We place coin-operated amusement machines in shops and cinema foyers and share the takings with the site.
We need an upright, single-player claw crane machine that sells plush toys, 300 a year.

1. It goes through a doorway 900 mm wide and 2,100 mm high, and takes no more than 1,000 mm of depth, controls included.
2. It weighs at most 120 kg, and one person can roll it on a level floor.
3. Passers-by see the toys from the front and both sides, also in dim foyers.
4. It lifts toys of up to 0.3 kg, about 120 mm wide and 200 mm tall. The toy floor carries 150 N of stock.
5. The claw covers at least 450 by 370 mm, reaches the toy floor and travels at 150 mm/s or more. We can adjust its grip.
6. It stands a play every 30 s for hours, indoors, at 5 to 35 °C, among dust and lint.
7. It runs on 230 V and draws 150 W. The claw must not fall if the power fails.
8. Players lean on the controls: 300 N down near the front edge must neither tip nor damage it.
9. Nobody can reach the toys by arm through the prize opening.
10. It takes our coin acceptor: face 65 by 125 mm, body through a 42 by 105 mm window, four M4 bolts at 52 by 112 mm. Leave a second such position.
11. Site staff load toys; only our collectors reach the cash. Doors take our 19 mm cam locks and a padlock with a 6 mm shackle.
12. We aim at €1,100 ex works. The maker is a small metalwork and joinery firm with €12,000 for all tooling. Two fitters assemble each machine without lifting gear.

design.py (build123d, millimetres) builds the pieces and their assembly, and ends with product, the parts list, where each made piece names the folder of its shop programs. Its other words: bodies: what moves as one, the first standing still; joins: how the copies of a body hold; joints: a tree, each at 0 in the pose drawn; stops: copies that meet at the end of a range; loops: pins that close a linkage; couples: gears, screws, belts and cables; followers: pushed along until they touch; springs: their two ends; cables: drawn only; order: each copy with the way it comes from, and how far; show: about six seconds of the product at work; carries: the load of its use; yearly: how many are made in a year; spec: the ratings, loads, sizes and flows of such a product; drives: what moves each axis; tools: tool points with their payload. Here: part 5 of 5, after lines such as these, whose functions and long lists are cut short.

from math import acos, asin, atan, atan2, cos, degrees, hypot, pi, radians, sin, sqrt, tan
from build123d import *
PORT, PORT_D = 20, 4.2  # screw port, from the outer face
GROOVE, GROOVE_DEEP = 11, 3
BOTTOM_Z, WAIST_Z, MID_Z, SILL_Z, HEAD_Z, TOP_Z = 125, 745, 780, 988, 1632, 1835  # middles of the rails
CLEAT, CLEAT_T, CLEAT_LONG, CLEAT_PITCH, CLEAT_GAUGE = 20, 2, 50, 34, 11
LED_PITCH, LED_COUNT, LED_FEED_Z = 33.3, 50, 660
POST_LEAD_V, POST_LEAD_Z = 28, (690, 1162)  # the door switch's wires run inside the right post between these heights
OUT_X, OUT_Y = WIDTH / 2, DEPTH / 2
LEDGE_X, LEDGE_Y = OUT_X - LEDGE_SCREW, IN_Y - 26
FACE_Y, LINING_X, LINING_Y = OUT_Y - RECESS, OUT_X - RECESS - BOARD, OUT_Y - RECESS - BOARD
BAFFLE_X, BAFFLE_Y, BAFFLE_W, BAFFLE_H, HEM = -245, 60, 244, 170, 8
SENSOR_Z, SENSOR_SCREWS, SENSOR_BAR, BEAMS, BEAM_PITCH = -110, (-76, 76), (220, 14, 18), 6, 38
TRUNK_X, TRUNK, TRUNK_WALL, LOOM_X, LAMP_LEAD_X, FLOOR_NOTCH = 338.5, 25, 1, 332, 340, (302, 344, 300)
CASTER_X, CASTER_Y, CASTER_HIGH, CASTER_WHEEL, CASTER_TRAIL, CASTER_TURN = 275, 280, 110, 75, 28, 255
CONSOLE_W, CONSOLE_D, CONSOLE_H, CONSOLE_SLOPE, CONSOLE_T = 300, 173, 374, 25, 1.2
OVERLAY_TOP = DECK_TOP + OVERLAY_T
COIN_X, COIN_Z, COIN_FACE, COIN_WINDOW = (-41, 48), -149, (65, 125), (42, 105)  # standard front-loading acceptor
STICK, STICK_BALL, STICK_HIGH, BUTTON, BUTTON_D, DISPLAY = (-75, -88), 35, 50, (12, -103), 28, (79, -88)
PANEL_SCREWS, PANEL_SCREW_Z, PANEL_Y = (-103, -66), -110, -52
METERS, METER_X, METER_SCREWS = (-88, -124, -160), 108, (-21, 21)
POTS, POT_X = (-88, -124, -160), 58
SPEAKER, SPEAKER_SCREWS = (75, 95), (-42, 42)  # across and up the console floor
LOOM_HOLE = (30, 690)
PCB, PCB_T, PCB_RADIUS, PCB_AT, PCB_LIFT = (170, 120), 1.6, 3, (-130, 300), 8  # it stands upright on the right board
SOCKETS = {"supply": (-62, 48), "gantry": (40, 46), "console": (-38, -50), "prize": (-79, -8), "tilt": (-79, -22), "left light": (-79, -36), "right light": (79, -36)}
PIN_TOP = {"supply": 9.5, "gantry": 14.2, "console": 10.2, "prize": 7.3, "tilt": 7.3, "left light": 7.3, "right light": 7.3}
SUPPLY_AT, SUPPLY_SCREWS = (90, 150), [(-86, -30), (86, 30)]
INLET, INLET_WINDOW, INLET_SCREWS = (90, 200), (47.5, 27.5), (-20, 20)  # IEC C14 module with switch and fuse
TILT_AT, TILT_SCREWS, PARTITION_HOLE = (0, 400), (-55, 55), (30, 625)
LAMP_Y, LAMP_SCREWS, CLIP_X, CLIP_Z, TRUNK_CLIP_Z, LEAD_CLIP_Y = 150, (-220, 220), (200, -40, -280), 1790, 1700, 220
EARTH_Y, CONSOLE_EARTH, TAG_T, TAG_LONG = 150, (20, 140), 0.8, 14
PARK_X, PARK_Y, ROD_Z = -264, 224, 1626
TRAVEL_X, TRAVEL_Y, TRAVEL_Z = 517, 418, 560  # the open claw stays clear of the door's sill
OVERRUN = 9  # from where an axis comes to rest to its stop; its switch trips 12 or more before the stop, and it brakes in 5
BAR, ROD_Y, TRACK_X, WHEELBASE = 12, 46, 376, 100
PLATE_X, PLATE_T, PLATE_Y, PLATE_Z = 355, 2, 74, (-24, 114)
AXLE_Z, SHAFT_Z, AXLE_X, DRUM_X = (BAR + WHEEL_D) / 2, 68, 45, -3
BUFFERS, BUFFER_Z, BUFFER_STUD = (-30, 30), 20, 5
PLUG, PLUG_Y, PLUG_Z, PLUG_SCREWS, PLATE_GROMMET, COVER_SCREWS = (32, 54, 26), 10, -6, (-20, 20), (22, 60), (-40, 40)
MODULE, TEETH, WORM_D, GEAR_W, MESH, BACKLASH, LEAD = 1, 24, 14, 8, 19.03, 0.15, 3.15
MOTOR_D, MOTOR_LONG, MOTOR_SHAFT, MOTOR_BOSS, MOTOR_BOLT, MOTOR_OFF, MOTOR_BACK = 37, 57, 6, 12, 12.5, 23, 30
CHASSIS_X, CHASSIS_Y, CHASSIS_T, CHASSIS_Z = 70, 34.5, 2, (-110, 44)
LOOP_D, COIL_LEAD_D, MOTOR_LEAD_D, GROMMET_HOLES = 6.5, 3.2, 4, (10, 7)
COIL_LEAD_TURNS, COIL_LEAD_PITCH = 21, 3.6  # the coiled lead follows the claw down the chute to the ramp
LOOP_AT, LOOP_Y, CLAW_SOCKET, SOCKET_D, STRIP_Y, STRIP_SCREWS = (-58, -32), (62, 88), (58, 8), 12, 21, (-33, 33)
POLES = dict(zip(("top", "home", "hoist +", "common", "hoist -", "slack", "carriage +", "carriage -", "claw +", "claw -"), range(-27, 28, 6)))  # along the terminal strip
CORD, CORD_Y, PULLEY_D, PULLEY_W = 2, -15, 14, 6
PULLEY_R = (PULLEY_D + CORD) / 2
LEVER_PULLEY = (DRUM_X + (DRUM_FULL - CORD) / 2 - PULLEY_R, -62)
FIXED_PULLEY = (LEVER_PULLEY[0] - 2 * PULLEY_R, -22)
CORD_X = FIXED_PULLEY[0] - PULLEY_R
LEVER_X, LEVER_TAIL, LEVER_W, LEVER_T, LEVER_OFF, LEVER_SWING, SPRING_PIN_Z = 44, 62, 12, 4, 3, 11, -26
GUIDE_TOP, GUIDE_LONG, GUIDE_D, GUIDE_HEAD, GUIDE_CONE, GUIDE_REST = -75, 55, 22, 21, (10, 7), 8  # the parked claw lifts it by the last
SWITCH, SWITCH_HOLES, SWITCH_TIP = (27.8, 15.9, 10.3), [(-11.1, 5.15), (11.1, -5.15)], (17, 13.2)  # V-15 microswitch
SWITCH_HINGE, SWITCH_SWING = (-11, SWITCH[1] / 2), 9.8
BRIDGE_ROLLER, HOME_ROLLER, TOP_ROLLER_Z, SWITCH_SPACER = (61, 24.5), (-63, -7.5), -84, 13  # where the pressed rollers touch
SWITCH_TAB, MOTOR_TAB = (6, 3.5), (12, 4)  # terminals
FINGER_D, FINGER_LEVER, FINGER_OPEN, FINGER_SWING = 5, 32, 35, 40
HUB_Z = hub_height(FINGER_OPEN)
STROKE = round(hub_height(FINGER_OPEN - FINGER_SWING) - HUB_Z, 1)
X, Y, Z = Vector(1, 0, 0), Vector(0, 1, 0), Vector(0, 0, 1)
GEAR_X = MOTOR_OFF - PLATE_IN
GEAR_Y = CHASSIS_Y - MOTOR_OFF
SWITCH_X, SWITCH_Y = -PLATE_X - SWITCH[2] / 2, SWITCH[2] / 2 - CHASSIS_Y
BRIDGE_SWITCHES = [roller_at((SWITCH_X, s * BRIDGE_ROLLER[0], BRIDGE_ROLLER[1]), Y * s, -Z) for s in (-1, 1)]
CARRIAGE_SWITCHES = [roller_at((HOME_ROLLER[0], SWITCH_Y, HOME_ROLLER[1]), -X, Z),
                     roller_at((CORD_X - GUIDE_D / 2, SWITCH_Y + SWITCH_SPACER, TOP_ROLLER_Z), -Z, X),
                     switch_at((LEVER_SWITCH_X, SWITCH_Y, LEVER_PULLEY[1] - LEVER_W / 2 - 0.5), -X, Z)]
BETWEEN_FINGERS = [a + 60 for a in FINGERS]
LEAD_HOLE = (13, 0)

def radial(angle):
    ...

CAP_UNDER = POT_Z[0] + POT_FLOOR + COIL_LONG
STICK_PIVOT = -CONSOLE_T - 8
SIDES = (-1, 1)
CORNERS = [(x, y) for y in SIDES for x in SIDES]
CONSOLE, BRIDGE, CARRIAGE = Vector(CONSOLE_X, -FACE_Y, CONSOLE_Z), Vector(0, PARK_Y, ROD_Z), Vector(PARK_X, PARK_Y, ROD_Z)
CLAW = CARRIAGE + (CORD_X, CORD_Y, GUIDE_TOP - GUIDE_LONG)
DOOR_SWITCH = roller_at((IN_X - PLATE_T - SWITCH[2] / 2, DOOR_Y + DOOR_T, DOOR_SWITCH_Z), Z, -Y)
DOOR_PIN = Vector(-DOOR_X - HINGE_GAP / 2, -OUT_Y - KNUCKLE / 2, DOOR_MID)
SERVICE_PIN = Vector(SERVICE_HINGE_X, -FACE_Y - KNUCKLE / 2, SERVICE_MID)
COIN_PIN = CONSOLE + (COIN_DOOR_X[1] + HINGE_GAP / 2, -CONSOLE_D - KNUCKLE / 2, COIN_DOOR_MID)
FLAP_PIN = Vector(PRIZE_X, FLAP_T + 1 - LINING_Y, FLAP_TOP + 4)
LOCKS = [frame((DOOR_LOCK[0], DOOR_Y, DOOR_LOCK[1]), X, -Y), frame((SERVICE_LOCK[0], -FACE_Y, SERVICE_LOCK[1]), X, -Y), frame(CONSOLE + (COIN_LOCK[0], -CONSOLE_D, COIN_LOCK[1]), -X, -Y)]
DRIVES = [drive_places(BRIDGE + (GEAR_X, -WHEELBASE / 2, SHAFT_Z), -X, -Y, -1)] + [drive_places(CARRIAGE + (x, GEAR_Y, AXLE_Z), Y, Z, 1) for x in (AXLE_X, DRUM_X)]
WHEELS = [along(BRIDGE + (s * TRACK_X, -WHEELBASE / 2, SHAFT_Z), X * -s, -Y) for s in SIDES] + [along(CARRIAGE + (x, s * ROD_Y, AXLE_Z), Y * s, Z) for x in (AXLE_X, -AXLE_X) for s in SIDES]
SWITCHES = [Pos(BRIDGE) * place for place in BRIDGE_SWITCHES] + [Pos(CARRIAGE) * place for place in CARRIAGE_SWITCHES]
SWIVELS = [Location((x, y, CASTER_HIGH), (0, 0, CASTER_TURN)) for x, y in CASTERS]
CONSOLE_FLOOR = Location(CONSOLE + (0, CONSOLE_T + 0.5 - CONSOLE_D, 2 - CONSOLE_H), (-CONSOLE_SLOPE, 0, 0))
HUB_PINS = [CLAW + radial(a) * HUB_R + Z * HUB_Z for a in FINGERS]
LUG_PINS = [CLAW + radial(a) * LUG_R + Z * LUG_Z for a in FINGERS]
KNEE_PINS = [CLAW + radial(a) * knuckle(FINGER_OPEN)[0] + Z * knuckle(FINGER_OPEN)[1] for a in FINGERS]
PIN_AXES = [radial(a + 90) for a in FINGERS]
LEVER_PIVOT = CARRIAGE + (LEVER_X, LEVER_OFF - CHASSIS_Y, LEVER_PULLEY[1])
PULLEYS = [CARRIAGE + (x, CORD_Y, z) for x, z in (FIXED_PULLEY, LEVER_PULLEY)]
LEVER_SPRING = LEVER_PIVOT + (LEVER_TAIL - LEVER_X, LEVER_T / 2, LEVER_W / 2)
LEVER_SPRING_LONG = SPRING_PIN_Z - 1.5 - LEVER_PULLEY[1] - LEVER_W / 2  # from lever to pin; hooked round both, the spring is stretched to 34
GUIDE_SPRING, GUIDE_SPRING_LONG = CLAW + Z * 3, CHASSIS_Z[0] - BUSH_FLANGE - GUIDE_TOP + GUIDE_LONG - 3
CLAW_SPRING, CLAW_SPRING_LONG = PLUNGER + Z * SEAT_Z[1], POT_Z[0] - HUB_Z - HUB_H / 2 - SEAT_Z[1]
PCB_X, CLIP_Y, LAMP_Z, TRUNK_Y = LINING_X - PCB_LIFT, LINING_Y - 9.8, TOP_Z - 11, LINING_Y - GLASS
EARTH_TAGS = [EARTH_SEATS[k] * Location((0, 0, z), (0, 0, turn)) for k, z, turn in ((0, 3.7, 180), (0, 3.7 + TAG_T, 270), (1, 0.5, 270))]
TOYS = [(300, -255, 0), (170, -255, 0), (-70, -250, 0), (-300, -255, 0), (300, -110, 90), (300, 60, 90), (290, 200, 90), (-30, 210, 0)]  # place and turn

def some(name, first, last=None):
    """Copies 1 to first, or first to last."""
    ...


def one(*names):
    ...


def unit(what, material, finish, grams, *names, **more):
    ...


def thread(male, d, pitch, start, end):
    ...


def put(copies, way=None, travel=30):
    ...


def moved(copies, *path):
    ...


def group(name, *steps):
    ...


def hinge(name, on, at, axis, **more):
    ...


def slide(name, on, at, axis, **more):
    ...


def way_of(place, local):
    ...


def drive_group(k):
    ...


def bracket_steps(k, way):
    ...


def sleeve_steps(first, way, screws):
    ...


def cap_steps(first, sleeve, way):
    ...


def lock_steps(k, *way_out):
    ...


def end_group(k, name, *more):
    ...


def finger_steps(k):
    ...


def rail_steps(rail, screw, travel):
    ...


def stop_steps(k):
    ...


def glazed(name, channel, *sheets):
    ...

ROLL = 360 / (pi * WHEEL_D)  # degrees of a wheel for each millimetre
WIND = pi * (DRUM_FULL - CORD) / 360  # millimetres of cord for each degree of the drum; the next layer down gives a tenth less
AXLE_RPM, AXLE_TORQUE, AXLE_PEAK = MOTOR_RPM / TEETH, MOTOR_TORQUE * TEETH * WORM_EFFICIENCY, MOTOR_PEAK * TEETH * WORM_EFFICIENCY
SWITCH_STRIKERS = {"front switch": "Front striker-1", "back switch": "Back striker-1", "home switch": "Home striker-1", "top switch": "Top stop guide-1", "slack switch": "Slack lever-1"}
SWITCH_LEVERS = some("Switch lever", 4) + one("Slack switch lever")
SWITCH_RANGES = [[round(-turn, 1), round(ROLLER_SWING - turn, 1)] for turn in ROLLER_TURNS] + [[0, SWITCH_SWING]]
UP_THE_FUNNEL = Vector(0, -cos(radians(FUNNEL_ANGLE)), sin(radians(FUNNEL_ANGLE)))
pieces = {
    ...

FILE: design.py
    **unit("rubber buffer 25 x 40 with M4 stud", "rubber NR", "black rubber", 28, "Front buffer", threads=[thread(True, 4, 0.7, (0, 0, -BUFFER_STUD), (0, 0, 0))]),
    **unit("slotted spring pin ISO 8752, 3 x 18", "spring steel", "blackened steel", 0.6, "Gear pin", "Drum pin"), **unit("slotted spring pin ISO 8752, 2.5 x 6", "spring steel", "blackened steel", 0.15, "Bracket pin"),
    **unit("polyurethane friction ring 19 x 3 x 11, 80 Shore A", "TPE", "#c8a050 rubber", 3, "Tyre"),
    **unit("flanged sintered bush 8 x 12 x 8", "sintered bronze", "bronze", 4.5, "Bush"),
    **unit("sleeve grommet 5, cut to length", "rubber EPDM", "black rubber", 0.5, "Lead grommet", "Cap grommet"),
    **unit("cord-grip grommet 10 with long tail, for 6.5 mm cable", "rubber EPDM", "black rubber", 1.5, "Loop grommet"),
    **unit("cord-grip grommet 7 for 4 mm cable", "rubber EPDM", "black rubber", 0.7, "Motor lead grommet"),
    **unit("grommet 7 for two 2.2 mm wires", "rubber EPDM", "black rubber", 0.6, "Post grommet"),
    **unit("nylon shoulder bush 2.5 x 5 x 3", "PA6", "white plastic", 0.1, "Cord bush"), **unit("brass shim washer 15.5 x 17.5 x 0.5", "brass C260", "brass", 0.2, "Pole shim"),
    **unit("braided nylon cord 2 mm, 220 N", "PA6", "#e6e0cc plastic", 3, "Wound cord"),
    **unit("plush toy", "fabric", "#f2f0ea fabric", 150, "Plush toy", prop=True),
}

bodies = {
    "cabinet": one("Base board"),
    "bridge": one("Left end plate", "Right end plate", "Long buffer", "Gantry plug", "Motor lead grommet", "Motor cover", "Motor", "Motor bracket", "Home striker") + some("Cross rod", 2) + some("Rod screw", 4) + some("Bearing housing", 2)
    + some("Housing screw", 4) + some("Housing nut", 4) + some("Hook nut", 4) + some("Bracket nut", 2) + some("Bearing outer ring", 2) + some("Stub axle", 2) + some("Stub screw", 2) + some("E-clip", 2) + some("Rail hook", 2) + some("Hook screw", 4) + some("Short buffer", 2)
    + some("Plug screw", 2) + some("Cover screw", 2) + some("Motor screw", 2) + some("Bracket screw", 2) + some("Bracket pin", 2) + some("Limit switch", 2) + some("Switch screw", 4),
    "bridge axle": one("Drive shaft", "Worm wheel", "Gear pin") + some("Wheel", 2) + some("Tyre", 2) + some("Wheel set screw", 2) + some("Bearing inner ring", 2),
    "left idler": ["Idler wheel-1"], "right idler": ["Idler wheel-2"],
    "carriage": one("Chassis", "Winch plate", "Lever pivot", "Lever screw", "Long pulley pivot", "Long pulley screw", "Long stop pin", "Lever spring", "Spring pin", "Spring pin nut", "Terminal strip", "Top cover")
    + some("Cover screw", 3, 4) + some("Motor", 2, 3) + some("Motor bracket", 2, 3) + some("Motor screw", 3, 6) + some("Bracket screw", 3, 6) + some("Bracket pin", 3, 6) + some("Limit switch", 3, 4) + one("Slack switch")
    + some("Switch screw", 5, 8) + some("Switch spacer", 2) + some("Top switch screw", 2) + some("Tie", 2) + some("Tie screw", 4) + some("Long guard pin", 3)
    + some("Chassis screw", 2) + some("Bush", 7) + some("Stop pin", 2) + one("Loop grommet", "Claw socket", "Socket nut", "Claw plug") + some("Strip screw", 2) + some("Retainer", 4) + some("Retainer screw", 4)
    + one("Carriage cover", "Rear cover") + some("Skirt screw", 4) + some("Bracket nut", 3, 6) + some("Pivot nut", 2),
    "carriage axle": ["Axle-1", "Worm wheel-2", "Gear pin-2"] + some("Wheel", 3, 4) + some("Tyre", 3, 4) + some("Wheel set screw", 3, 4),
    "trailing axle": ["Axle-2"] + some("Wheel", 5, 6) + some("Tyre", 5, 6) + some("Wheel set screw", 5, 6),
    "drum": one("Drum shaft", "Drum", "Drum pin", "Wound cord", "Worm wheel-3", "Gear pin-3") + some("E-clip", 3, 4),
    **{f"{axis} rotor": [f"Motor shaft-{k}", f"Worm-{k}", f"Worm set screw-{k}"] for k, axis in enumerate(("bridge", "carriage", "hoist"), 1)},
    "slack lever": one("Slack lever", "Short pulley pivot", "Short pulley screw", "Short guard pin"),
    "fixed pulley": ["Pulley-1"], "lever pulley": ["Pulley-2"],
    "top stop": one("Top stop guide", "Guide spring", "E-clip-5"),
    **{switch: [lever] for switch, lever in zip(SWITCH_STRIKERS, SWITCH_LEVERS)},
    "door switch": one("Door switch lever"),
    "claw": one("Coil pot", "Claw cap", "Coil", "Link collar", "Collar set screw", "Stop collar", "Stop set screw", "Cord bush", "Cap grommet") + some("Cap screw", 3),
    "grip": one("Plunger", "Pole shim", "Claw spring", "Claw hub", "Hub screw") + some("Hub rivet", 3),
    **{f"finger {k}": [f"Finger-{k}"] for k in (1, 2, 3)},
    **{f"link {k}": some("Link", 2 * k - 1, 2 * k) + some("Link rivet", 2 * k - 1, 2 * k) for k in (1, 2, 3)},
    "main door": one("Hinge stile", "Lock stile", "Door top", "Door bottom", "Door pane", "Door channel", "Door hinge leaf", "Lock barrel-1", "Lock nut-1") + some("Corner plate", 4) + some("Door screw", 24),
    "service door": one("Service door", "Service hinge leaf", "Lock barrel-2", "Lock nut-2") + some("Service hinge screw", 4, 6),
    "coin door": one("Coin door", "Coin hinge leaf", "Coin acceptor", "Second coin plate", "Lock barrel-3", "Lock nut-3") + some("Coin bolt", 8) + some("Coin nut", 8),
    **{f"{door} lock": [f"Lock plug-{k}", f"Lock cam-{k}", f"Cam screw-{k}"] for k, door in enumerate(("main", "service", "coin"), 1)},
    "prize flap": one("Prize flap", "Flap hinge leaf") + some("Flap screw", 2) + some("Flap nut", 2),
    "joystick": one("Joystick lever", "Joystick ball"),
    "button": one("Button cap"),
    **{knob: [f"Potentiometer shaft-{k}"] for k, knob in enumerate(("first grip", "second grip", "volume"), 1)},
    **{f"caster {k}": [f"Caster fork-{k}"] for k in (1, 2, 3, 4)},

    **{f"caster wheel {k}": [f"Caster wheel-{k}"] for k in (1, 2, 3, 4)},
}

joints = [
    slide("bridge", "cabinet", BRIDGE, -Y, range=[-OVERRUN, TRAVEL_Y + OVERRUN]),
    slide("carriage", "bridge", CARRIAGE, X, range=[-OVERRUN, TRAVEL_X]),
    # The claw also swings and twists on its cord, and over the chute it goes on down until it lands on the ramp
    {"name": "hoist", "type": "cord", "on": "carriage", "moves": "claw", "at": list(CARRIAGE + (CORD_X, CORD_Y, CHASSIS_Z[0] + CHASSIS_T)), "axis": [0, 0, -1], "range": [-OVERRUN, TRAVEL_Z]},
    slide("grip", "claw", CLAW, Z, range=[0, STROKE]),
    hinge("bridge axle", "bridge", DRIVES[0][0].position, X),
    *[hinge(f"{side} idler", "bridge", BRIDGE + (s * TRACK_X, WHEELBASE / 2, SHAFT_Z), X) for s, side in zip(SIDES, ("left", "right"))],
    hinge("carriage axle", "carriage", DRIVES[1][0].position, Y),
    hinge("trailing axle", "carriage", CARRIAGE + (-AXLE_X, 0, AXLE_Z), Y),
    hinge("drum", "carriage", DRIVES[2][0].position, Y, range=[-int(OVERRUN / WIND), int(TRAVEL_Z / WIND)]),
    *[hinge(f"{axis} rotor", on, place.position, way_of(place, Z)) for axis, on, (_, place, _) in zip(("bridge", "carriage", "hoist"), ("bridge", "carriage", "carriage"), DRIVES)],
    hinge("slack lever", "carriage", LEVER_PIVOT, -Y, range=[0, LEVER_SWING], holds_by="load"),
    hinge("fixed pulley", "carriage", PULLEYS[0], Y), hinge("lever pulley", "slack lever", PULLEYS[1], Y),
    slide("top stop", "carriage", CLAW, Z, range=[-GUIDE_REST, OVERRUN]),
    *[hinge(switch, "bridge" if k < 2 else "carriage", (place * Pos(SWITCH_HINGE)).position, way_of(place, -Z), range=SWITCH_RANGES[k]) for k, (switch, place) in enumerate(zip(SWITCH_STRIKERS, SWITCHES))],
    hinge("door switch", "cabinet", (DOOR_SWITCH * Pos(SWITCH_HINGE)).position, way_of(DOOR_SWITCH, -Z), range=SWITCH_RANGES[1]),
    *[hinge(f"finger {k}", "grip", p, axis, range=[0, FINGER_SWING]) for k, (p, axis) in enumerate(zip(HUB_PINS, PIN_AXES), 1)],
    *[hinge(f"link {k}", "claw", p, axis, range=[-6, 0]) for k, (p, axis) in enumerate(zip(LUG_PINS, PIN_AXES), 1)],
    hinge("main door", "cabinet", DOOR_PIN, -Z, range=[0, 177], after={"main lock": 90}, holds_by="hand"),
    hinge("service door", "cabinet", SERVICE_PIN, -Z, range=[0, 177], after={"service lock": 90}, holds_by="hand"),
    hinge("coin door", "cabinet", COIN_PIN, Z, range=[0, 170], after={"coin lock": 90}, holds_by="hand"),
    *[hinge(f"{door} lock", f"{door} door", place.position, Y, range=[0, 90], holds_by=[f"Lock barrel-{k}", f"Lock plug-{k}"]) for k, (door, place) in enumerate(zip(("main", "service", "coin"), LOCKS), 1)],
    hinge("prize flap", "cabinet", FLAP_PIN, X, range=[0, 85], holds_by="hand"),
    # Joystick and button keep no setting: a spring inside each bought unit returns it
    {**hinge("joystick", "cabinet", CONSOLE + (*STICK, STICK_PIVOT), Z, range=[-10, 10], holds_by=one("Joystick base", "Joystick lever")), "type": "ball"},
    slide("button", "cabinet", CONSOLE + (*BUTTON, 0), -Z, range=[0, 3], holds_by=one("Button body", "Button cap")),
    *[hinge(knob, "cabinet", CONSOLE + (POT_X, PANEL_Y, z), Y, range=[-135, 135], holds_by=[f"Potentiometer-{k}", f"Potentiometer shaft-{k}"]) for k, (knob, z) in enumerate(zip(("first grip", "second grip", "volume"), POTS), 1)],
    *[hinge(f"caster {k}", "cabinet", place.position, Z) for k, place in enumerate(SWIVELS, 1)],
    *[hinge(f"caster wheel {k}", f"caster {k}", (place * Pos(CASTER_TRAIL, 0, CASTER_WHEEL / 2 - CASTER_HIGH)).position, way_of(place, Y)) for k, place in enumerate(SWIVELS, 1)],
]

# Machine screws of gantry and claw that have no locking nut are set with thread-locking compound. Those tapped into 2 mm stainless
# sheet break before its thread strips. Looms and cord are threaded as their pieces go in, and the toys are loaded on site through the door
order = [
    group("base", put("Base board"), put(some("Caster nut", 16), Z, 15), put(some("Caster plate", 4) + some("Caster fork", 4) + some("Caster wheel", 4), -Z),
          *[moved([f"Caster bolt-{4 * k + n + s}" for k in range(4) for n in (2, 3)], (0, 0, -35), (100 * s, 0, 0), (0, 0, -90)) for s in SIDES],
          put(some("Side rail", 2), Z), put(some("Ledge screw", 6), -Z, 25), put("Power supply", Z), put(some("Supply screw", 2), Z, 15),
          put("Earth screw", -Z, 30), *[put(copy, Z, 15) for copy in ("Toothed washer-1", "Earth nut-1", "Earth tag-1", "Earth tag-2", "Earth nut-2")],
          put(some("Cleat", 5, 7), Z), put(some("Floor screw", 7, 12), Z, 15)),
    put("@base"),
    put(one("Front left post", "Front right post", "Rear left post", "Rear right post"), Z, 60),
    put(["Cross rail-1", "Cross rail-5"], Z, 1760), put(["Rail screw-1", "Rail screw-11"], -X, 60), put(["Rail screw-2", "Rail screw-12"], X, 60),
    put("Lead grommet-1", X, 35), put("Lead grommet-2", -X, 35), put("Post grommet-1", -X, 8), *cap_steps(1, 1, -Z),
    group("front", put("Front board"), put("Prize rim", -Y, 20),
          group("flap", put("Prize flap"), put(one("Flap hinge", "Flap hinge leaf"), Y), put(some("Flap screw", 2), -Y, 10), put(some("Flap nut", 2), Y, 6)), put("@flap", Y), put(some("Front screw", 3, 4), Y, 15),
          group("service door", put("Service door"), put(one("Service hinge", "Service hinge leaf"), -X), put(some("Service hinge screw", 4, 6), Y, 15), *lock_steps(2)),
          put("@service door", X, 480), put(some("Service hinge screw", 3), Y, 15), put("Service hasp", Y, 35), put(some("Front screw", 2), Y, 15)),
    group("back", put("Lower back"), put("Mains inlet", Y, 35), put(some("Inlet screw", 2), Y, 15)),
    group("right side", put("Right board"), put(some("Spacer", 6), -X, 10), put("Main board", -X), put(some("Board screw", 6), -X, 22)),
    put("@back", Z, 1740), put("Left board", Z, 1740), put("@right side", Z, 1740),
    group("chute", put("Partition"), put("Tilt switch", X), put(some("Tilt screw", 2), X, 15), put("Ramp", -X), put(some("Ramp screw", 2), X, 25)),
    put("@chute", Z, 1740), put(some("Partition screw", 2), -Z, 40), put(some("Ramp back screw", 2), -Y, 15), put("Reflector", -Y, 10), put("@front", Z, 1740),
    put("Coin funnel", -UP_THE_FUNNEL, 200), put(some("Front screw", 5, 6), Y, 15),
    put(some("Spacer", 7, 8), X, 10), moved("Coin tube", (0, 20, 0), (0, 0, 1600)), put(some("Tube screw", 2), X, 95),
    group("cash box", put("Cash box"), *[group(f"box end {k}", put(f"Cash box end-{k}"), put(f"Handle-{k}", Y * s), put(some("Handle screw", 2 * k - 1, 2 * k), Y * -s, 10)) for k, s in enumerate(SIDES, 1)],
          put("@box end 1", -Y), put("@box end 2", Y), put("Cash box lid", Z)),
    moved("@cash box", (0, 0, CLEAT + 2), (150, 0, 0), (0, 0, 700)), *stop_steps(3),
    group("console", put("Console box"), put("Console floor", -Z, 110),
          group("coin door", put("Coin door"), put(one("Coin hinge", "Coin hinge leaf"), X)), moved("@coin door", (-1.8, 0, 0), (0, 60, 0), (0, 0, 360)),
          moved("Coin door stop", (0, 15, 0), (30, 0, 0), (0, 0, 260)), moved("Coin hasp", (0, 30, 0), (25, 0, 0), (0, 0, 300)), moved("Cam keeper", (25, 0, 0), (0, 0, 200)), *[moved(some("Clinch nut", k, k + 1), (0, -8, 0), (-30 * s, 0, 0), (0, 0, 420)) for k, s in ((1, -1), (3, 1))],
          put("Coin acceptor", -Y, 115), put("Second coin plate", -Y), put(some("Coin bolt", 8), -Y, 15), put(some("Coin nut", 8), Y, 12), *lock_steps(3, (15, 0, 0), (0, 0, 200)),
          put("Earth stud", way_of(CONSOLE_FLOOR, -Z), 12), *[put(copy, way_of(CONSOLE_FLOOR, Z)) for copy in ("Toothed washer-2", "Earth tag-3", "Earth nut-3")],
          put("Speaker", way_of(CONSOLE_FLOOR, Z)), put(some("Speaker screw", 2), way_of(CONSOLE_FLOOR, -Z), 10), put(some("Speaker nut", 2), way_of(CONSOLE_FLOOR, Z), 10),
          group("service panel", put("Service panel"), put(some("Meter", 2) + one("Voltmeter"), -Y, 40), put(some("Meter screw", 6), -Y, 8), put(some("Potentiometer", 3) + some("Potentiometer shaft", 3), Y), put(some("Potentiometer nut", 3), -Y, 22)),
          put("@service panel", -X, 25), put(some("Panel screw", 2), X, 10), moved(some("Panel nut", 2), (-20, 0, 0), (0, 0, 130)),
          group("deck", put("Control deck"), put(some("Deck stud", 6), Z, 12), put("Deck overlay", Z), put(one("Joystick base", "Joystick lever"), -Z, 70), put("Credit display", -Z), put(some("Deck nut", 6), -Z, 12),
                put("Dust washer", Z, 50), put("Joystick ball", Z, 15), put(one("Button body", "Button cap"), Z, 50), put("Button nut", -Z, 45)),
          put("@deck", Z, 120), put(some("Deck screw", 4), Z, 12), put(some("Deck screw", 5, 6), -Y, 12)),
    put("@console", -Y, 200), *[moved(some(name, 4), (0, 30, 0), (0, 0, 1400)) for name in ("Console washer", "Console bolt")],
    put("Cleat-1", X), put("Cleat-2", -X), put("Post screw-1", X, 18), put("Post screw-2", -X, 18),
    put(one("Chute rail", "Side rail-3"), Z, 1130), *rail_steps("Cross rail-6", 13, 1130), *sleeve_steps(5, Y, some("Waist screw", 2)),
    group("floor", put("Prize floor"), put(some("Cleat", 3, 4), Z), put(some("Floor screw", 4), Z, 15), put("Chute guard", Z), put(some("Guard screw", 2), Y, 12), put(some("Guard screw", 3, 4), -X, 12),
          put(some("Nut", 2), -Y, 8), put(some("Nut", 3, 4), X, 8), put("Baffle", -Z), put(some("Floor screw", 5, 6), -Z, 15), put("Prize sensor", -Y), put(some("Sensor screw", 2), Y, 8)),
    put("@floor", Z, 1300), put(some("Ledge screw", 7, 9) + some("Partition screw", 3, 4), Z, 40), put(some("Cleat screw", 2), -Z, 22),
    *rail_steps("Cross rail-2", 3, 1100),
    glazed("low window", "Low channel", "Low pane"), put("@low window", Z, 1080), *rail_steps("Cross rail-3", 5, 900), *rail_steps("Head rail", 7, 260), *stop_steps(1), *stop_steps(2),
    put("Post grommet-2", -X, 8), group("door switch", put("Switch plate"), put(one("Door switch", "Door switch lever"), -X), put(some("Switch screw", 9, 10), -X, 15)),
    *[moved(copies, (-30, 0, 0), (0, 50, 0), (0, 0, 1600)) for copies in ("@door switch", some("Jamb screw", 7, 8))],
    glazed("marquee", "Marquee channel", "Front marquee"), put("@marquee", Z, 230),
    *[step for k in (1, 2) for step in (glazed(f"side window {k}", f"Side channel-{k}", f"Side pane-{k}", f"Side marquee-{k}"), put(f"@side window {k}", Z, 1120))],
    group("mirror wall", put("Upper back"), put("Mirror", -Y), put(one("Trunking", "Trunking lid"), -Y), put(some("Loom clip", 4), -Y), put(some("Clip screw", 4), -Y, 15)),
    put("@mirror wall", Z, 1120), put(some("Plush toy", len(TOYS)), Z, 1100),
    *[drive_group(k) for k in (1, 2, 3)],
    *[group(f"wheel {k}", put(f"Wheel-{k}"), put(f"Tyre-{k}", way_of(place, -Z), 15)) for k, place in enumerate(WHEELS, 1)],
    group("winch side", put("Winch plate"), put(some("Bush", 3), -Y, 10), put(some("Stop pin", 2) + one("Long stop pin") + some("Long guard pin", 3), -Y, 28), put(some("Switch spacer", 2), Y),
          put(some("Limit switch", 3, 4) + one("Slack switch") + SWITCH_LEVERS[2:], Y), put(some("Switch screw", 5, 8) + some("Top switch screw", 2), Y, 28),
          put("Long pulley pivot", Y), put("Pulley-1", Y, 10), put("Long pulley screw", Y, 40),
          group("lever", put("Slack lever"), put("Short guard pin", -Y, 22), put("Short pulley pivot", Y), put("Pulley-2", Y, 10), put("Short pulley screw", Y, 22)),
          put("Lever pivot", Y), put("@lever", Y), put("Lever screw", Y, 18), put(some("Pivot nut", 2), -Y, 15), put("Lever spring", Y, 10), put("Spring pin", Y, 18), put("Spring pin nut", -Y, 8)),
    group("carriage", put("Chassis"), put(some("Bush", 4, 6), Y, 10), put("Bush-7", -Z, 10), put("Loop grommet", Y, 8), put("Claw socket", Z, 15), put("Socket nut", -Z, 12), put("Terminal strip", Z, 20), put(some("Strip screw", 2), Z, 10),
          put("Top stop guide", Z, 40), put("Guide spring", -Z, 20), put("E-clip-5", -X, 12),
          group("driven axle", put("Axle-1"), put("Worm wheel-2", Y, 60), put("Gear pin-2", Z, 22)),
          group("drum shaft", put("Drum shaft"), put("Worm wheel-3", Y, 40), put("Gear pin-3", Z, 22)),
          put("@driven axle", -Y, 100), put("@drum shaft", -Y, 100), put("Axle-2", -Y, 100),
          moved("@drive 2", (-4, 0, 0), (0, -90, 0)), moved("@drive 3", (-4, 0, 0), (0, -90, 0)), *bracket_steps(2, Y), *bracket_steps(3, Y),
          put(some("Tie", 2), -Y), put(some("Tie screw", 3, 4), Y, 12),
          put("Drum", -Y, 50), put("Drum pin", Z, 40), {**put("Wound cord"), "in_place": "wound"},
          put("@winch side", -Y, 60), put(some("Tie screw", 2) + some("Chassis screw", 2), -Y, 12), put(some("E-clip", 3, 4), -Z, 12),
          *[put(f"@wheel {k}", Y * (-1) ** k) for k in (3, 4, 5, 6)], put(some("Wheel set screw", 3, 6), Z, 10),
          put(some("Retainer", 2), -Y), put(some("Retainer", 3, 4), Y), put(some("Retainer screw", 2), -Y, 22), put(some("Retainer screw", 3, 4), Y, 22),
          put("Carriage cover", -Y, 80), put("Rear cover", Y, 80), put(some("Skirt screw", 4), -Z, 8), put("Top cover", Z, 40), put(some("Cover screw", 3, 4), Z, 8)),
    end_group(1, "Left end plate", put(some("Short buffer", 2), X, 10), put("Motor lead grommet", X, 8), put("Gantry plug", -X), put("Home striker", X), put(some("Plug screw", 2), X, 10),
              put(some("Limit switch", 2) + some("Switch lever", 2), -X), put(some("Switch screw", 4), -X, 15)),
    end_group(2, "Right end plate", put("Long buffer", -X, 10)),
    group("bridge shaft", put("Drive shaft"), put("Worm wheel-1", -X, 70), put("Gear pin-1", -Y, 22)),
    group("gantry", put("@carriage"), put(some("Cross rod", 2), X, 170), put("@left end plate", -X, 50), put(some("Rod screw", 2), -X, 20), put("@bridge shaft", X, 60),
          put("@right end plate", X, 60), put(some("Rod screw", 3, 4), X, 20), moved("@drive 1", (0, 0, 3.5), (70, 0, 0)), *bracket_steps(1, -X),
          put("Motor cover", Z, 45), put(some("Cover screw", 2), Z, 8), put("@wheel 1", -X), put("@wheel 2", X), put(some("Wheel set screw", 2), -Y, 10),
          put(some("Fixed rail", 2), -Y, 160),
          *[step for k, buffer in enumerate(some("Front buffer", 2) + some("Short buffer", 3, 4), 1) for out in [Y * CORNERS[k - 1][1]]
            for step in (group(f"holder {k}", put(f"Rail holder-{k}"), put(buffer, -out, 8)), put(f"@holder {k}", out, 50))], put(one("Front striker", "Back striker"), -Z)),
    put("@gantry", Z, 380), *[moved(some("Post screw", k, k + 1), (0, 18, 0), (0, 0, -30), (-50 * s, 0, 0), (0, 0, 330)) for k, s in ((3, -1), (5, 1))],
    *[moved(some("Post screw", k, k + 1), (0, -18, 0), (0, 0, -70), (0, -220, 0), (-60 * s, 0, 0), (0, 0, 350)) for k, s in ((7, -1), (9, 1))],
    group("claw", put("Coil pot"), put("Link collar", Z, 40), put("Collar set screw", X, 6), put("Stop collar", -Z, 15), put("Stop set screw", X, 10), put("Coil", Z, 75),
          group("cap", put("Claw cap"), put("Cord bush", -Z, 15), put("Cap grommet", Z, 12)), put("@cap", Z),
          *[put(f"Cap screw-{k}", radial(a), 8) for k, a in enumerate(BETWEEN_FINGERS, 1)],
          group("plunger", put("Plunger"), put("Pole shim", Z, 25), put("Claw hub", -Z), put("Hub screw", -Z, 18), put("Claw spring", Z, 72)), put("@plunger", -Z, 45), *[step for k in (1, 2, 3) for step in finger_steps(k)]),
    moved("@claw", (0, 0, -20), (200, 0, 0), (0, -750, 0)), put("Claw plug", -Z, 10),
    glazed("door glass", "Door channel", "Door pane"),
    group("main door", put("@door glass"), put("Door bottom", -Z), put("Door top", Z), put("Hinge stile", -X), put("Lock stile", X), put(some("Corner plate", 4), Y), put(some("Door screw", 16), Y, 12),
          put(one("Door hinge", "Door hinge leaf"), -X), put(some("Door screw", 17, 24), Y, 12), *lock_steps(1)[:2]),
    put("@main door", -Y, 60), moved(some("Jamb screw", 4), (40, 0, 0), (0, 40, 0), (0, 0, 850)), *lock_steps(1, (-60, 0, 0), (0, 0, 600))[2:],
    moved("Door hasp", (0, 45, 0), (0, 0, 300)), moved(some("Jamb screw", 5, 6), (0, 20, 0), (0, 0, 300)),
    *rail_steps("Cross rail-4", 9, 50), *rail_steps("Cross rail-7", 15, 50), put(some("Side rail", 4, 5), Z, 50),
    group("roof", put("Roof"), put(some("Lamp", 2), -Z), put("Lead clip", -Z), put(some("Lamp screw", 4) + one("Clip screw-5"), -Z, 15)), put("@roof", Z, 80), put(some("Ledge screw", 10, 15), Z, 25),
    *cap_steps(5, 7, Z), put("Light strip-1", -X, 10), put("Light strip-2", X, 10),
]


def cable(d, finish, *legs, radius=None, shift=Vector(), start=None, fan=1):
    """A cable along straight lengths, with a bend at each corner, or one that runs beside that line. A leg is a body and the corners that move with it."""
    movers, points = zip(*[(body, Vector(p)) for body, corners in legs for p in corners])
    ways = [(b - a).normalized() for a, b in zip(points, points[1:])]
    wanted = [0] + [(radius or 3.3 * d) * tan(radians(a.get_angle(b)) / 2) for a, b in zip(ways, ways[1:])] + [0]
    room = [min(1, (b - a).length / max(s + t, 0.01)) for a, b, s, t in zip(points, points[1:], wanted, wanted[1:])]
    stations = [(movers[0], Vector(start or points[0]), ways[0])]
    for k, (before, after) in enumerate(zip(ways, ways[1:]), 1):
        reach = wanted[k] * min(room[k - 1 : k + 1])
        stations.append((movers[k], points[k] - before * reach + shift, before))
        shift = shift - (before + after) * (shift.dot(after) / (1 + before.dot(after)))
        stations.append((movers[k], points[k] + after * reach + shift, after))
    stations.append((movers[-1], points[-1] + shift * fan, ways[-1]))
    kept = [s for s, following in zip(stations, stations[1:]) if (s[1] - following[1]).length > 0.5] + stations[-1:]
    return {"d": d, "finish": finish, "through": [[body, [round(c, 2) for c in p], [round(c, 3) for c in way]] for body, p, way in kept]}


def wires(d, pins, *legs, row=-Y, fan=1):
    """Single cores side by side in that row, each from its own pin; they fan out to the terminals at the far end."""
    return [cable(d, CORES[k], *legs, radius=(2.8 + len(pins)) * d, shift=row * ((k - (len(pins) - 1) / 2) * d), start=pin, fan=fan) for k, pin in enumerate(pins)]


def on(body, origin, *corners):
    return body, [Vector(origin) + c for c in corners]


def fixed(*corners):
    return "cabinet", corners


def socket(name, x=None, du=0, dv=0):
    """A point on or in front of a socket of the main board; du and dv lie along the board's edges."""
    return x or PCB_X - PIN_TOP[name], PCB_AT[0] - SOCKETS[name][0] - du, PCB_AT[1] + SOCKETS[name][1] + dv


def off_tag(k):
    """The end of an earth tag, and where its wire first bends."""
    return [(EARTH_TAGS[k] * Pos(TAG_LONG + out, 0, 1.5)).position for out in (0, 30)]


def console_pins(*numbers):
    return [socket("console", du=2.54 * ((n - 1) // 2 - 6), dv=-1.27 if n % 2 else 1.27) for n in numbers]


def plug_pins(name, *places):
    """Pins of a plug of 2.5 mm pitch, by their places from its middle."""
    return [socket(name, dv=2.5 * k) for k in places]


def to_console(k, *corners):
    """The way of lead k of the console loom, from the main board through the front board."""
    dx, dy = 5 * (k % 4 - 1.5), 5 * (k // 4 - 1)
    x, z = LOOM_HOLE[0] + dx, LOOM_HOLE[1] + dy
    bend = socket("console", 280 + dy, dx, dy / 2)
    return fixed(socket("console", du=dx, dv=dy / 2), bend, (*bend[:2], z), (x, -280, z), (x, -FACE_Y - 28, z)), on("cabinet", CONSOLE, *corners)


def switch_wires(body, origin, place, *corners, starts=((), ())):
    """A wire to each of a microswitch's two tabs; place is the switch's on that body. starts: where each runs before the two meet."""
    tabs = [[(place * Pos(-SWITCH[0] / 2 - SWITCH_TAB[0] - back, s * SWITCH_TAB[1])).position for back in (7, 0)] for s in SIDES]
    return [cable(SIGNAL, core, on(body, origin, *start, *[Vector(c) + Vector(1, 0, 1) * (s * SIGNAL / 2) for c in corners], *tab), radius=5.5) for s, core, start, tab in zip(SIDES, CORES, starts, tabs)]


def from_strip(switch, beside):
    """A switch's first wire leaves its own pole, and its second the common one, where the three lie side by side in one ferrule."""
    return [[(x, STRIP_Y - out, STRIP_TOP - down) for out in (7, reach)] for x, reach, down in ((POLES[switch], 14, 4.5), (POLES["common"] + beside * SIGNAL, 16 + beside * SIGNAL, 1.5))]


def door_wire(s):
    """The way of a wire up inside the right post to a tab of the door switch."""
    y, (low, high) = POST_LEAD_V - OUT_Y - s * POWER / 2, POST_LEAD_Z
    tab = [(DOOR_SWITCH * Pos(-SWITCH[0] / 2 - SWITCH_TAB[0] - back, s * SWITCH_TAB[1])).position for back in (7, 0)]
    return [(345, y, low - 45 - 5 * s), (345, y, low), (382, y, low), (382, y, high), (352, y, high), *tab]


SIGNAL, POWER, CORES = 1.3, 2.2, ("#b0261e plastic", "black plastic", "#d8b820 plastic", "#2050b0 plastic")  # 0.3 and 0.75 mm2
BLACK_LEAD, EARTH_LEAD, GREY_LEAD, SLEEVE = "black rubber", "#7fae2a plastic", "#8d9094 plastic", "#9aa09c plastic"
TERMINALS_Y, TERMINALS_Z, INLET_BACK, NOTCH_Y = SUPPLY_AT[1] - 41, BOTTOM_Z + 14, FACE_Y - 26, FLOOR_NOTCH[2] + 12
PLUG_X, STRIP_TOP, MOTOR_END = -PLATE_X - 6, CHASSIS_Z[0] + CHASSIS_T + 12, AXLE_Z - MOTOR_BACK - MOTOR_LONG
LEAD_AT = radial(60) * LEAD_HOLE[0]
COILS = [(CLAW_SOCKET[0] + 15 * sin(k * pi / 2 + pi / 4), CLAW_SOCKET[1] - 15 * cos(k * pi / 2 + pi / 4), -166 - COIL_LEAD_PITCH * k / 4) for k in range(1, 4 * COIL_LEAD_TURNS + 1)]

# Rails
#   230 V, 2 A: mains inlet with its two-pole switch and fuse, to the power supply and the two 14 W lamps. This switch cuts
#               every drive; the machine has no stop button. Frame and console are earthed, each at a stud of its own; the frame's screws
#               run in bare threads and bear, directly or by their steel sleeves, on the bare insides of the posts.
#   24 V, 6.5 A: power supply, by the main door's switch (0.75 mm2), to the main board. Fuse F1 (4 A) feeds motors and logic, F2 (2 A) the claw, F3 (1 A) the light strips.
#   12 V, 0.8 A: converter U5, for coin acceptor, meters, audio amplifier and prize sensor.
#   5 V, 0.1 A: regulator U6, for the controller, voice chip, display, potentiometers and switch inputs.
# Loads and inputs
#   Bridge, carriage and hoist motor, 0.9 A rated: bridges U2, U3, U4, limited to 1.9 A, which short the motors to brake them;
#       gantry loom (0.75 mm2) to the gantry plug, then the motor lead, or the carriage loop (0.5 mm2) and terminal strip. The worms hold; there are no encoders.
#       The controller stops the carriage after 3.3 s of travel to the right, where there is only a buffer, and the hoist after 4.8 s of descent.
#   Claw coil, 1.5 A: transistor Q1, pulsed for the two grip settings; gantry loom, carriage loop, terminal strip, claw plug, coiled lead.
#       The controller gives it 6 s at most in any 30 s; should the controller or Q1 fail, the cut-out in the winding opens.
#   Front, back, left, top and slack switch: controller inputs, by the same loom (0.3 mm2). The last three have a pole each on the terminal strip, and one common return.
#   Joystick, button, coin acceptor, potentiometers, display: controller pins, by the console loom. Meters: transistors Q2 and Q3, same loom.
#   Loudspeaker, 1.2 W: voice chip U7, volume potentiometer and amplifier U8, same loom.
#   Prize sensor, tilt switch: controller inputs, each on its own lead. Light strips, 0.33 A each: 24 V, each on its own lead.
# A sheathed cable is one line whatever its cores, and the plugs that mate with the board's sockets are left off
cables = [
    cable(CORD, "#e6e0cc plastic", on("carriage", CARRIAGE, *[(x, CORD_Y, z) for x, z in (
        (LEVER_PULLEY[0] + PULLEY_R, AXLE_Z), *[(LEVER_PULLEY[0] + s * PULLEY_R, LEVER_PULLEY[1] - PULLEY_R) for s in (1, -1)],
        *[(FIXED_PULLEY[0] + s * PULLEY_R, FIXED_PULLEY[1] + PULLEY_R) for s in (1, -1)], (CORD_X, CHASSIS_Z[0] + CHASSIS_T))]), on("claw", CLAW, (0, 0, -7)), radius=PULLEY_R),
    cable(6.5, BLACK_LEAD, fixed((105, INLET_BACK, INLET[1]), (105, TERMINALS_Y, INLET[1]), (105, TERMINALS_Y, TERMINALS_Z))),
    cable(3, EARTH_LEAD, fixed((75, INLET_BACK, 192), (75, 240, 192), (250, EARTH_Y, 192), *off_tag(0)[::-1])),
    cable(3, EARTH_LEAD, fixed(*off_tag(1), (LEDGE_X - 10, 60, 300), *[(LOOM_HOLE[0], y, LOOM_HOLE[1] - 10) for y in (-280, -FACE_Y - 14)], CONSOLE + (50, -14, -290), CONSOLE + (25, -120, -360), *off_tag(2)[::-1])),
    cable(5, BLACK_LEAD, fixed((80, INLET_BACK, 207), (80, 280, 207), (LAMP_LEAD_X, 280, 240), (LAMP_LEAD_X, NOTCH_Y, 400), (LAMP_LEAD_X, NOTCH_Y, LAMP_Z), (LAMP_LEAD_X, LAMP_Y - 17, LAMP_Z), (290, LAMP_Y - 17, LAMP_Z))),
    cable(5, BLACK_LEAD, fixed(*[(x, s * (LAMP_Y - 17), LAMP_Z) for x, s in ((-290, 1), (-325, 1), (-325, -1), (-290, -1))])),
    # The supply's negative wire runs straight to the board; the positive one goes by the door switch.
    wires(3, [socket("supply", du=-1.98 * s) for s in SIDES], fixed(socket("supply"), socket("supply", 310), (70, TERMINALS_Y, 220), (70, TERMINALS_Y, TERMINALS_Z)), row=Y, fan=2.5)[1],
    cable(POWER, CORES[0], fixed((66, 104, TERMINALS_Z), (66, 104, 220), (338, -97, 365), *door_wire(1))),
    cable(POWER, CORES[0], fixed(socket("supply", du=1.98), socket("supply", 345, 1.98), *door_wire(-1))),
    # Both loops hang outside the circle that the open fingers sweep as the claw twists.
    cable(9, SLEEVE, fixed(socket("gantry"), socket("gantry", 315), (315, 100, 480), (LOOM_X, NOTCH_Y, 560), (LOOM_X, NOTCH_Y, 780), (LOOM_X, CLIP_Y, 860), (LOOM_X, CLIP_Y, CLIP_Z), (-354, CLIP_Y, CLIP_Z), (-354, CLIP_Y, 1450)),
          on("bridge", BRIDGE, (-354, CLIP_Y - PARK_Y, -270), (PLUG_X - 20, 26, -270), (PLUG_X - 20, 26, PLUG_Z - PLUG[2] / 2))),
    cable(LOOP_D, SLEEVE, on("bridge", BRIDGE, (PLUG_X, PLUG_Y + PLUG[1] / 2, PLUG_Z - 4), (PLUG_X, LOOP_Y[0], PLUG_Z - 4), (PLUG_X, LOOP_Y[0], -345)),
          on("carriage", CARRIAGE, (LOOP_AT[0], LOOP_Y[1], -345), (LOOP_AT[0], LOOP_Y[1], LOOP_AT[1]), (LOOP_AT[0], 10, LOOP_AT[1]), (LOOP_AT[0], 10, -80), (-27, STRIP_Y, STRIP_TOP))),
    cable(MOTOR_LEAD_D, GREY_LEAD, on("bridge", BRIDGE, (PLUG_X - 6, PLATE_GROMMET[0], PLUG_Z + PLUG[2] / 2), (PLUG_X - 6, *PLATE_GROMMET), (GEAR_X, *PLATE_GROMMET), (GEAR_X, 58, PLATE_GROMMET[1]), (GEAR_X, 58, SHAFT_Z + MESH),
                           (GEAR_X, MOTOR_BACK + MOTOR_LONG - WHEELBASE / 2, SHAFT_Z + MESH))),
    *[wire for s, place in zip(SIDES, BRIDGE_SWITCHES) for wire in switch_wires("bridge", BRIDGE, place, (PLUG_X, s * 13, PLUG_Z + PLUG[2] / 2), (PLUG_X, s * 17.5, 18))],
    *[cable(POWER, core, on("carriage", CARRIAGE, (x, STRIP_Y - 5, STRIP_TOP), (x, STRIP_Y - 5, STRIP_TOP + 7), *[(gear - MESH + s * MOTOR_TAB[0], GEAR_Y, MOTOR_END - MOTOR_TAB[1] - z) for z in (8, 0)]))
      for gear, motor in ((AXLE_X, "carriage"), (DRUM_X, "hoist")) for s, x, core in zip(SIDES, (POLES[f"{motor} +"], POLES[f"{motor} -"]), CORES)],
    *switch_wires("carriage", CARRIAGE, CARRIAGE_SWITCHES[0], (-33, -2, -104), (-30, SWITCH_Y, -104), (-28, SWITCH_Y, -55), (-19.5, SWITCH_Y, -40), starts=from_strip("home", 0)),
    *switch_wires("carriage", CARRIAGE, CARRIAGE_SWITCHES[1], (-50, 0, -104), *[(-58, SWITCH_Y + SWITCH_SPACER, z) for z in (-80, -40)], starts=from_strip("top", -1)),
    *switch_wires("carriage", CARRIAGE, CARRIAGE_SWITCHES[2], (40, -2, -104), (65, -8, CARRIAGE_SWITCHES[2].position.Z), starts=from_strip("slack", 1)),
    cable(COIL_LEAD_D, BLACK_LEAD, on("carriage", CARRIAGE, *[(POLES["claw -"], STRIP_Y, z) for z in (STRIP_TOP, -82)], (*CLAW_SOCKET, -82), (*CLAW_SOCKET, CHASSIS_Z[0] + CHASSIS_T + 7))),
    cable(COIL_LEAD_D, BLACK_LEAD, on("carriage", CARRIAGE, (*CLAW_SOCKET, CHASSIS_Z[0] - 34), (*CLAW_SOCKET, -156), *COILS, (66, 6, -267)),
          on("claw", CLAW, (42, 16, -137), (42, 16, 11), LEAD_AT + Z * 11, LEAD_AT + Z * CAP_UNDER)),
    cable(4, GREY_LEAD, *to_console(0, (-10, -28, -120), (-15, STICK[1], -22), (STICK[0] + 31, STICK[1], -22)), start=console_pins(11)[0]),
    cable(4, GREY_LEAD, *to_console(1, (50, -60, -345), (10, -60, -345), (10, -40, COIN_Z)), on("coin door", CONSOLE, (COIN_X[0], -40, COIN_Z), (COIN_X[0], 105 - CONSOLE_D, COIN_Z)), start=console_pins(15)[0]),
    *wires(SIGNAL, console_pins(18, 19), *to_console(2, *[(CONSOLE_FLOOR * Pos(*SPEAKER, CONSOLE_T + z)).position - CONSOLE for z in (80, 27)]), fan=8),
    *wires(SIGNAL, console_pins(14, 26), *to_console(4, (BUTTON[0], -28, -110), (*BUTTON, -75), (*BUTTON, OVERLAY_TOP - 42)), fan=8),
    *wires(SIGNAL, console_pins(23, 25, 16, 17), *to_console(8, (28, -28, -120), (28, -28, -45), (DISPLAY[0], DISPLAY[1] + 11, -45), (DISPLAY[0], DISPLAY[1] + 11, -CONSOLE_T - 9)), fan=2),
    *[wire for k, pins, z in zip((5, 9, 10), ((3, 1, 7), (3, 1, 8), (24, 1, 9)), POTS)
      for wire in wires(SIGNAL, console_pins(*pins), *to_console(k, (POT_X - 3, -16, z - 22), (POT_X - 3, -16, z), (POT_X - 3, PANEL_Y + CONSOLE_T + 10, z)), fan=3.5)],
    *[wire for k, pins, z in zip((6, 11, 7), ((5, 6), (22, 20), (4, 21)), METERS) for wire in wires(SIGNAL, console_pins(*pins), *to_console(k, (74, -28, z - 22), (74, -28, z), (METER_X - 15, -28, z)), fan=5)],
    *wires(SIGNAL, plug_pins("prize", -1, 1, 0), fixed(socket("prize"), socket("prize", 240), (-60, *PARTITION_HOLE), (-170, *PARTITION_HOLE), (BAFFLE_X, 20, WAIST_Z + SENSOR_Z), (BAFFLE_X, BAFFLE_Y - 1 - SENSOR_BAR[1], WAIST_Z + SENSOR_Z)), row=Z, fan=2),
    *wires(SIGNAL, plug_pins("tilt", -0.5, 0.5), fixed(socket("tilt"), socket("tilt", 200), (-40, TILT_AT[0], 480), (-80, TILT_AT[0], 480), (-80, TILT_AT[0], TILT_AT[1] + 44)), row=Z, fan=5),
    *wires(SIGNAL, plug_pins("left light", -0.5, 0.5), fixed(socket("left light"), socket("left light", 180), (150, -280, LED_FEED_Z), (100, PORT + 2 - OUT_Y, LED_FEED_Z), (GROOVE_DEEP - OUT_X, PORT + 2 - OUT_Y, LED_FEED_Z)), row=Z),
    *wires(SIGNAL, plug_pins("right light", -0.5, 0.5), fixed(socket("right light"), socket("right light", 335), (335, -290, 560), (335, PORT + 2 - OUT_Y, LED_FEED_Z), (OUT_X - GROOVE_DEEP, PORT + 2 - OUT_Y, LED_FEED_Z)), row=Z),
]

product = {
    "name": "Arcade claw crane machine",
    "yearly": 300,
    "pieces": pieces,
    "bodies": bodies,
    "joins": [
        ["Mirror-1", "Upper back-1", "glue"], ["Prize rim-1", "Front board-1", "glue"], ["Trunking-1", "Mirror-1", "glue"], ["Reflector-1", "Lower back-1", "glue"],
        ["Light strip-1", "Front left post-1", "glue"], ["Light strip-2", "Front right post-1", "glue"],
        ["Lead grommet-1", "Front left post-1", "press"], ["Lead grommet-2", "Front right post-1", "press"],
        *[[f"Hole plug-{k}", f"Corner cap-{k}", "snap"] for k in range(1, 9)],
        # Spot welds, before the powder coat
        *[[piece, "Console box-1", "weld"] for piece in one("Console floor", "Coin hinge", "Coin hasp", "Cam keeper", "Coin door stop")], ["Coin hinge leaf-1", "Coin door-1", "weld"],
        *[[end, "Cash box-1", "weld"] for end in some("Cash box end", 2)],
        *[[nut, "Console box-1", "press"] for nut in some("Clinch nut", 4)], *[[stud, "Control deck-1", "press"] for stud in some("Deck stud", 6)],
        *[[bush, "Winch plate-1", "press"] for bush in some("Bush", 3)], *[[bush, "Chassis-1", "press"] for bush in some("Bush", 4, 7)],
        *[[f"Bearing outer ring-{k}", f"Bearing housing-{k}", "press"] for k in (1, 2)], *[[f"Bearing inner ring-{k}", "Drive shaft-1", "press"] for k in (1, 2)],
        *[[f"Gear pin-{k}", shaft_copy, "press"] for k, shaft_copy in enumerate(one("Drive shaft", "Axle", "Drum shaft"), 1)], ["Drum pin-1", "Drum shaft-1", "press"],
        *[[f"{name}-{k}", f"Motor bracket-{(k + 1) // 2}", "press"] for name in ("Bracket nut", "Bracket pin") for k in range(1, 7)],
        *[[f"Bracket pin-{k}", "Chassis-1" if k > 2 else "Left end plate-1", "press"] for k in range(1, 7)],
        # Each tyre is stretched 5% on its seat and is drawn as it sits there
        *[[f"Tyre-{k}", f"Wheel-{k}", "press"] for k in range(1, 7)],
        ["Pole shim-1", "Plunger-1", "glue"], ["Cord bush-1", "Claw cap-1", "press"], ["Cap grommet-1", "Claw cap-1", "press"], ["Earth stud-1", "Console floor-1", "press"],
        ["Wound cord-1", "Drum-1", "linked"], ["Cash box-1", "Base board-1", "rests"], ["Cash box lid-1", "Cash box-1", "rests"], ["Dust washer-1", "Deck overlay-1", "rests"], *[[toy, "Prize floor-1", "rests"] for toy in some("Plush toy", len(TOYS))],
    ],
    "joints": joints,
    "loops": [{"between": [f"link {k}", f"finger {k}"], "at": list(p), "axis": list(axis)} for k, (p, axis) in enumerate(zip(KNEE_PINS, PIN_AXES), 1)],
    "stops": [
        {"joint": "bridge", "at": -OVERRUN, "between": ["Idler wheel-1", "Short buffer-3"]}, {"joint": "bridge", "at": TRAVEL_Y + OVERRUN, "between": ["Wheel-1", "Front buffer-1"]},
        {"joint": "carriage", "at": -OVERRUN, "between": ["Chassis-1", "Short buffer-2"]}, {"joint": "carriage", "at": TRAVEL_X, "between": ["Chassis-1", "Long buffer-1"]},
        {"joint": "grip", "at": 0, "between": ["Link-1", "Stop collar-1"]}, {"joint": "grip", "at": STROKE, "between": ["Pole shim-1", "Claw cap-1"]},
        {"joint": "slack lever", "at": 0, "between": ["Slack lever-1", "Stop pin-1"]}, {"joint": "slack lever", "at": LEVER_SWING, "between": ["Slack lever-1", "Stop pin-2"]},
        {"joint": "top stop", "at": -GUIDE_REST, "between": ["Top stop guide-1", "Bush-7"]}, {"joint": "top stop", "at": OVERRUN, "between": ["Top stop guide-1", "Long stop pin-1"]},
        {"joint": "main door", "at": 0, "between": ["Lock stile-1", "Door stop-1"]}, {"joint": "service door", "at": 0, "between": ["Service door-1", "Door stop-3"]},
        {"joint": "coin door", "at": 0, "between": ["Coin door-1", "Coin door stop-1"]}, {"joint": "prize flap", "at": 0, "between": ["Prize flap-1", "Front board-1"]},
    ],
    "couples": [
        *[{"follows": follows, "drive": drive, "between": between, "friction": True} for follows, drive, between in (
            ("bridge axle", "bridge", ["Tyre-1", "Fixed rail-1"]), ("left idler", "bridge", ["Idler wheel-1", "Fixed rail-1"]), ("right idler", "bridge", ["Idler wheel-2", "Fixed rail-2"]),
            ("carriage axle", "carriage", ["Tyre-3", "Cross rod-1"]), ("trailing axle", "carriage", ["Tyre-5", "Cross rod-1"]))],
        {"follows": "hoist", "drive": "drum", "ratio": WIND, "drum": "Drum-1"},
        *[{"follows": f"{axis} rotor", "drive": drive, "ratio": -TEETH, "between": [f"Worm-{k}", f"Worm wheel-{k}"]} for k, (axis, drive) in enumerate((("bridge", "bridge axle"), ("carriage", "carriage axle"), ("hoist", "drum")), 1)],
    ],
    "followers": [
        {"joint": "top stop", "between": ["Top stop guide-1", "Claw cap-1"], "toward": -1},
        *[{"joint": switch, "between": [lever, striker], "toward": -1} for lever, (switch, striker) in zip(SWITCH_LEVERS, SWITCH_STRIKERS.items())],
        {"joint": "door switch", "between": ["Door switch lever-1", "Lock stile-1"], "toward": -1},
    ],

    "springs": [
        {"copy": "Claw spring-1", "from": ["grip", list(CLAW_SPRING)], "to": ["claw", list(CLAW_SPRING + Z * CLAW_SPRING_LONG)]},
        {"copy": "Guide spring-1", "from": ["top stop", list(GUIDE_SPRING)], "to": ["carriage", list(GUIDE_SPRING + Z * GUIDE_SPRING_LONG)]},
        {"copy": "Lever spring-1", "from": ["slack lever", list(LEVER_SPRING)], "to": ["carriage", list(LEVER_SPRING + Z * LEVER_SPRING_LONG)]},
    ],
    "drives": [
        # The gantry's wheels slip before their motors stall: these two ratings are the tyres' grip on the rods.
        {"joint": "bridge", "by": ["Motor-1", "Motor shaft-1"], "rated": 20, "peak": 22, "speed": round(AXLE_RPM * 6 / ROLL)},
        {"joint": "carriage", "by": ["Motor-2", "Motor shaft-2"], "rated": 9, "peak": 10, "speed": round(AXLE_RPM * 6 / ROLL)},
        {"joint": "drum", "by": ["Motor-3", "Motor shaft-3"], "rated": round(AXLE_TORQUE, 2), "peak": round(AXLE_PEAK, 2), "speed": AXLE_RPM * 6},
        # With 2100 ampere-turns the solenoid pulls 13 N with the claw open, 27 N half shut and 53 N shut.
        {"joint": "grip", "by": ["Coil-1", "Plunger-1"], "rated": 26, "peak": 50, "speed": 90},
    ],
    "tools": [{"on": "Claw hub-1", "at": list(CLAW + Z * (HUB_Z - 50)), "payload_kg": 0.3}],
    "cables": cables,
    "order": order,
    "show": [
        {"move": {"bridge": 316, "carriage": 326, "joystick.tilt": 8}, "seconds": 2},
        {"move": {"joystick.tilt": 0, "button": 3}, "seconds": 0.2},
        {"move": {"drum": round(520 / WIND), "button": 0}, "seconds": 2},
        {"move": {"grip": STROKE}, "seconds": 0.3},
        {"move": {"drum": 0}, "seconds": 2},
        {"move": {"bridge": 0, "carriage": 0}, "seconds": 2},
        {"move": {"grip": 0}, "seconds": 0.3},
    ],
    "carries": [{"on": ["Prize floor-1"], "newtons": 150}],
    "spec": {
        "size": [809, 892, 1856], "grams": 97000, "volts": 230, "watts": 150,
        "work": [{"drive": "grip", "by": "motor", "out": "finger 1", "travel": FINGER_SWING - 1, "newtons": 220, "rated": 26}],
        "loads": [{"on": "Control deck-1", "newtons": 300, "way": [0, 0, -1], "at": list(CONSOLE + (-CONSOLE_W / 3, -CONSOLE_D + 15, 0))}],
    },
}
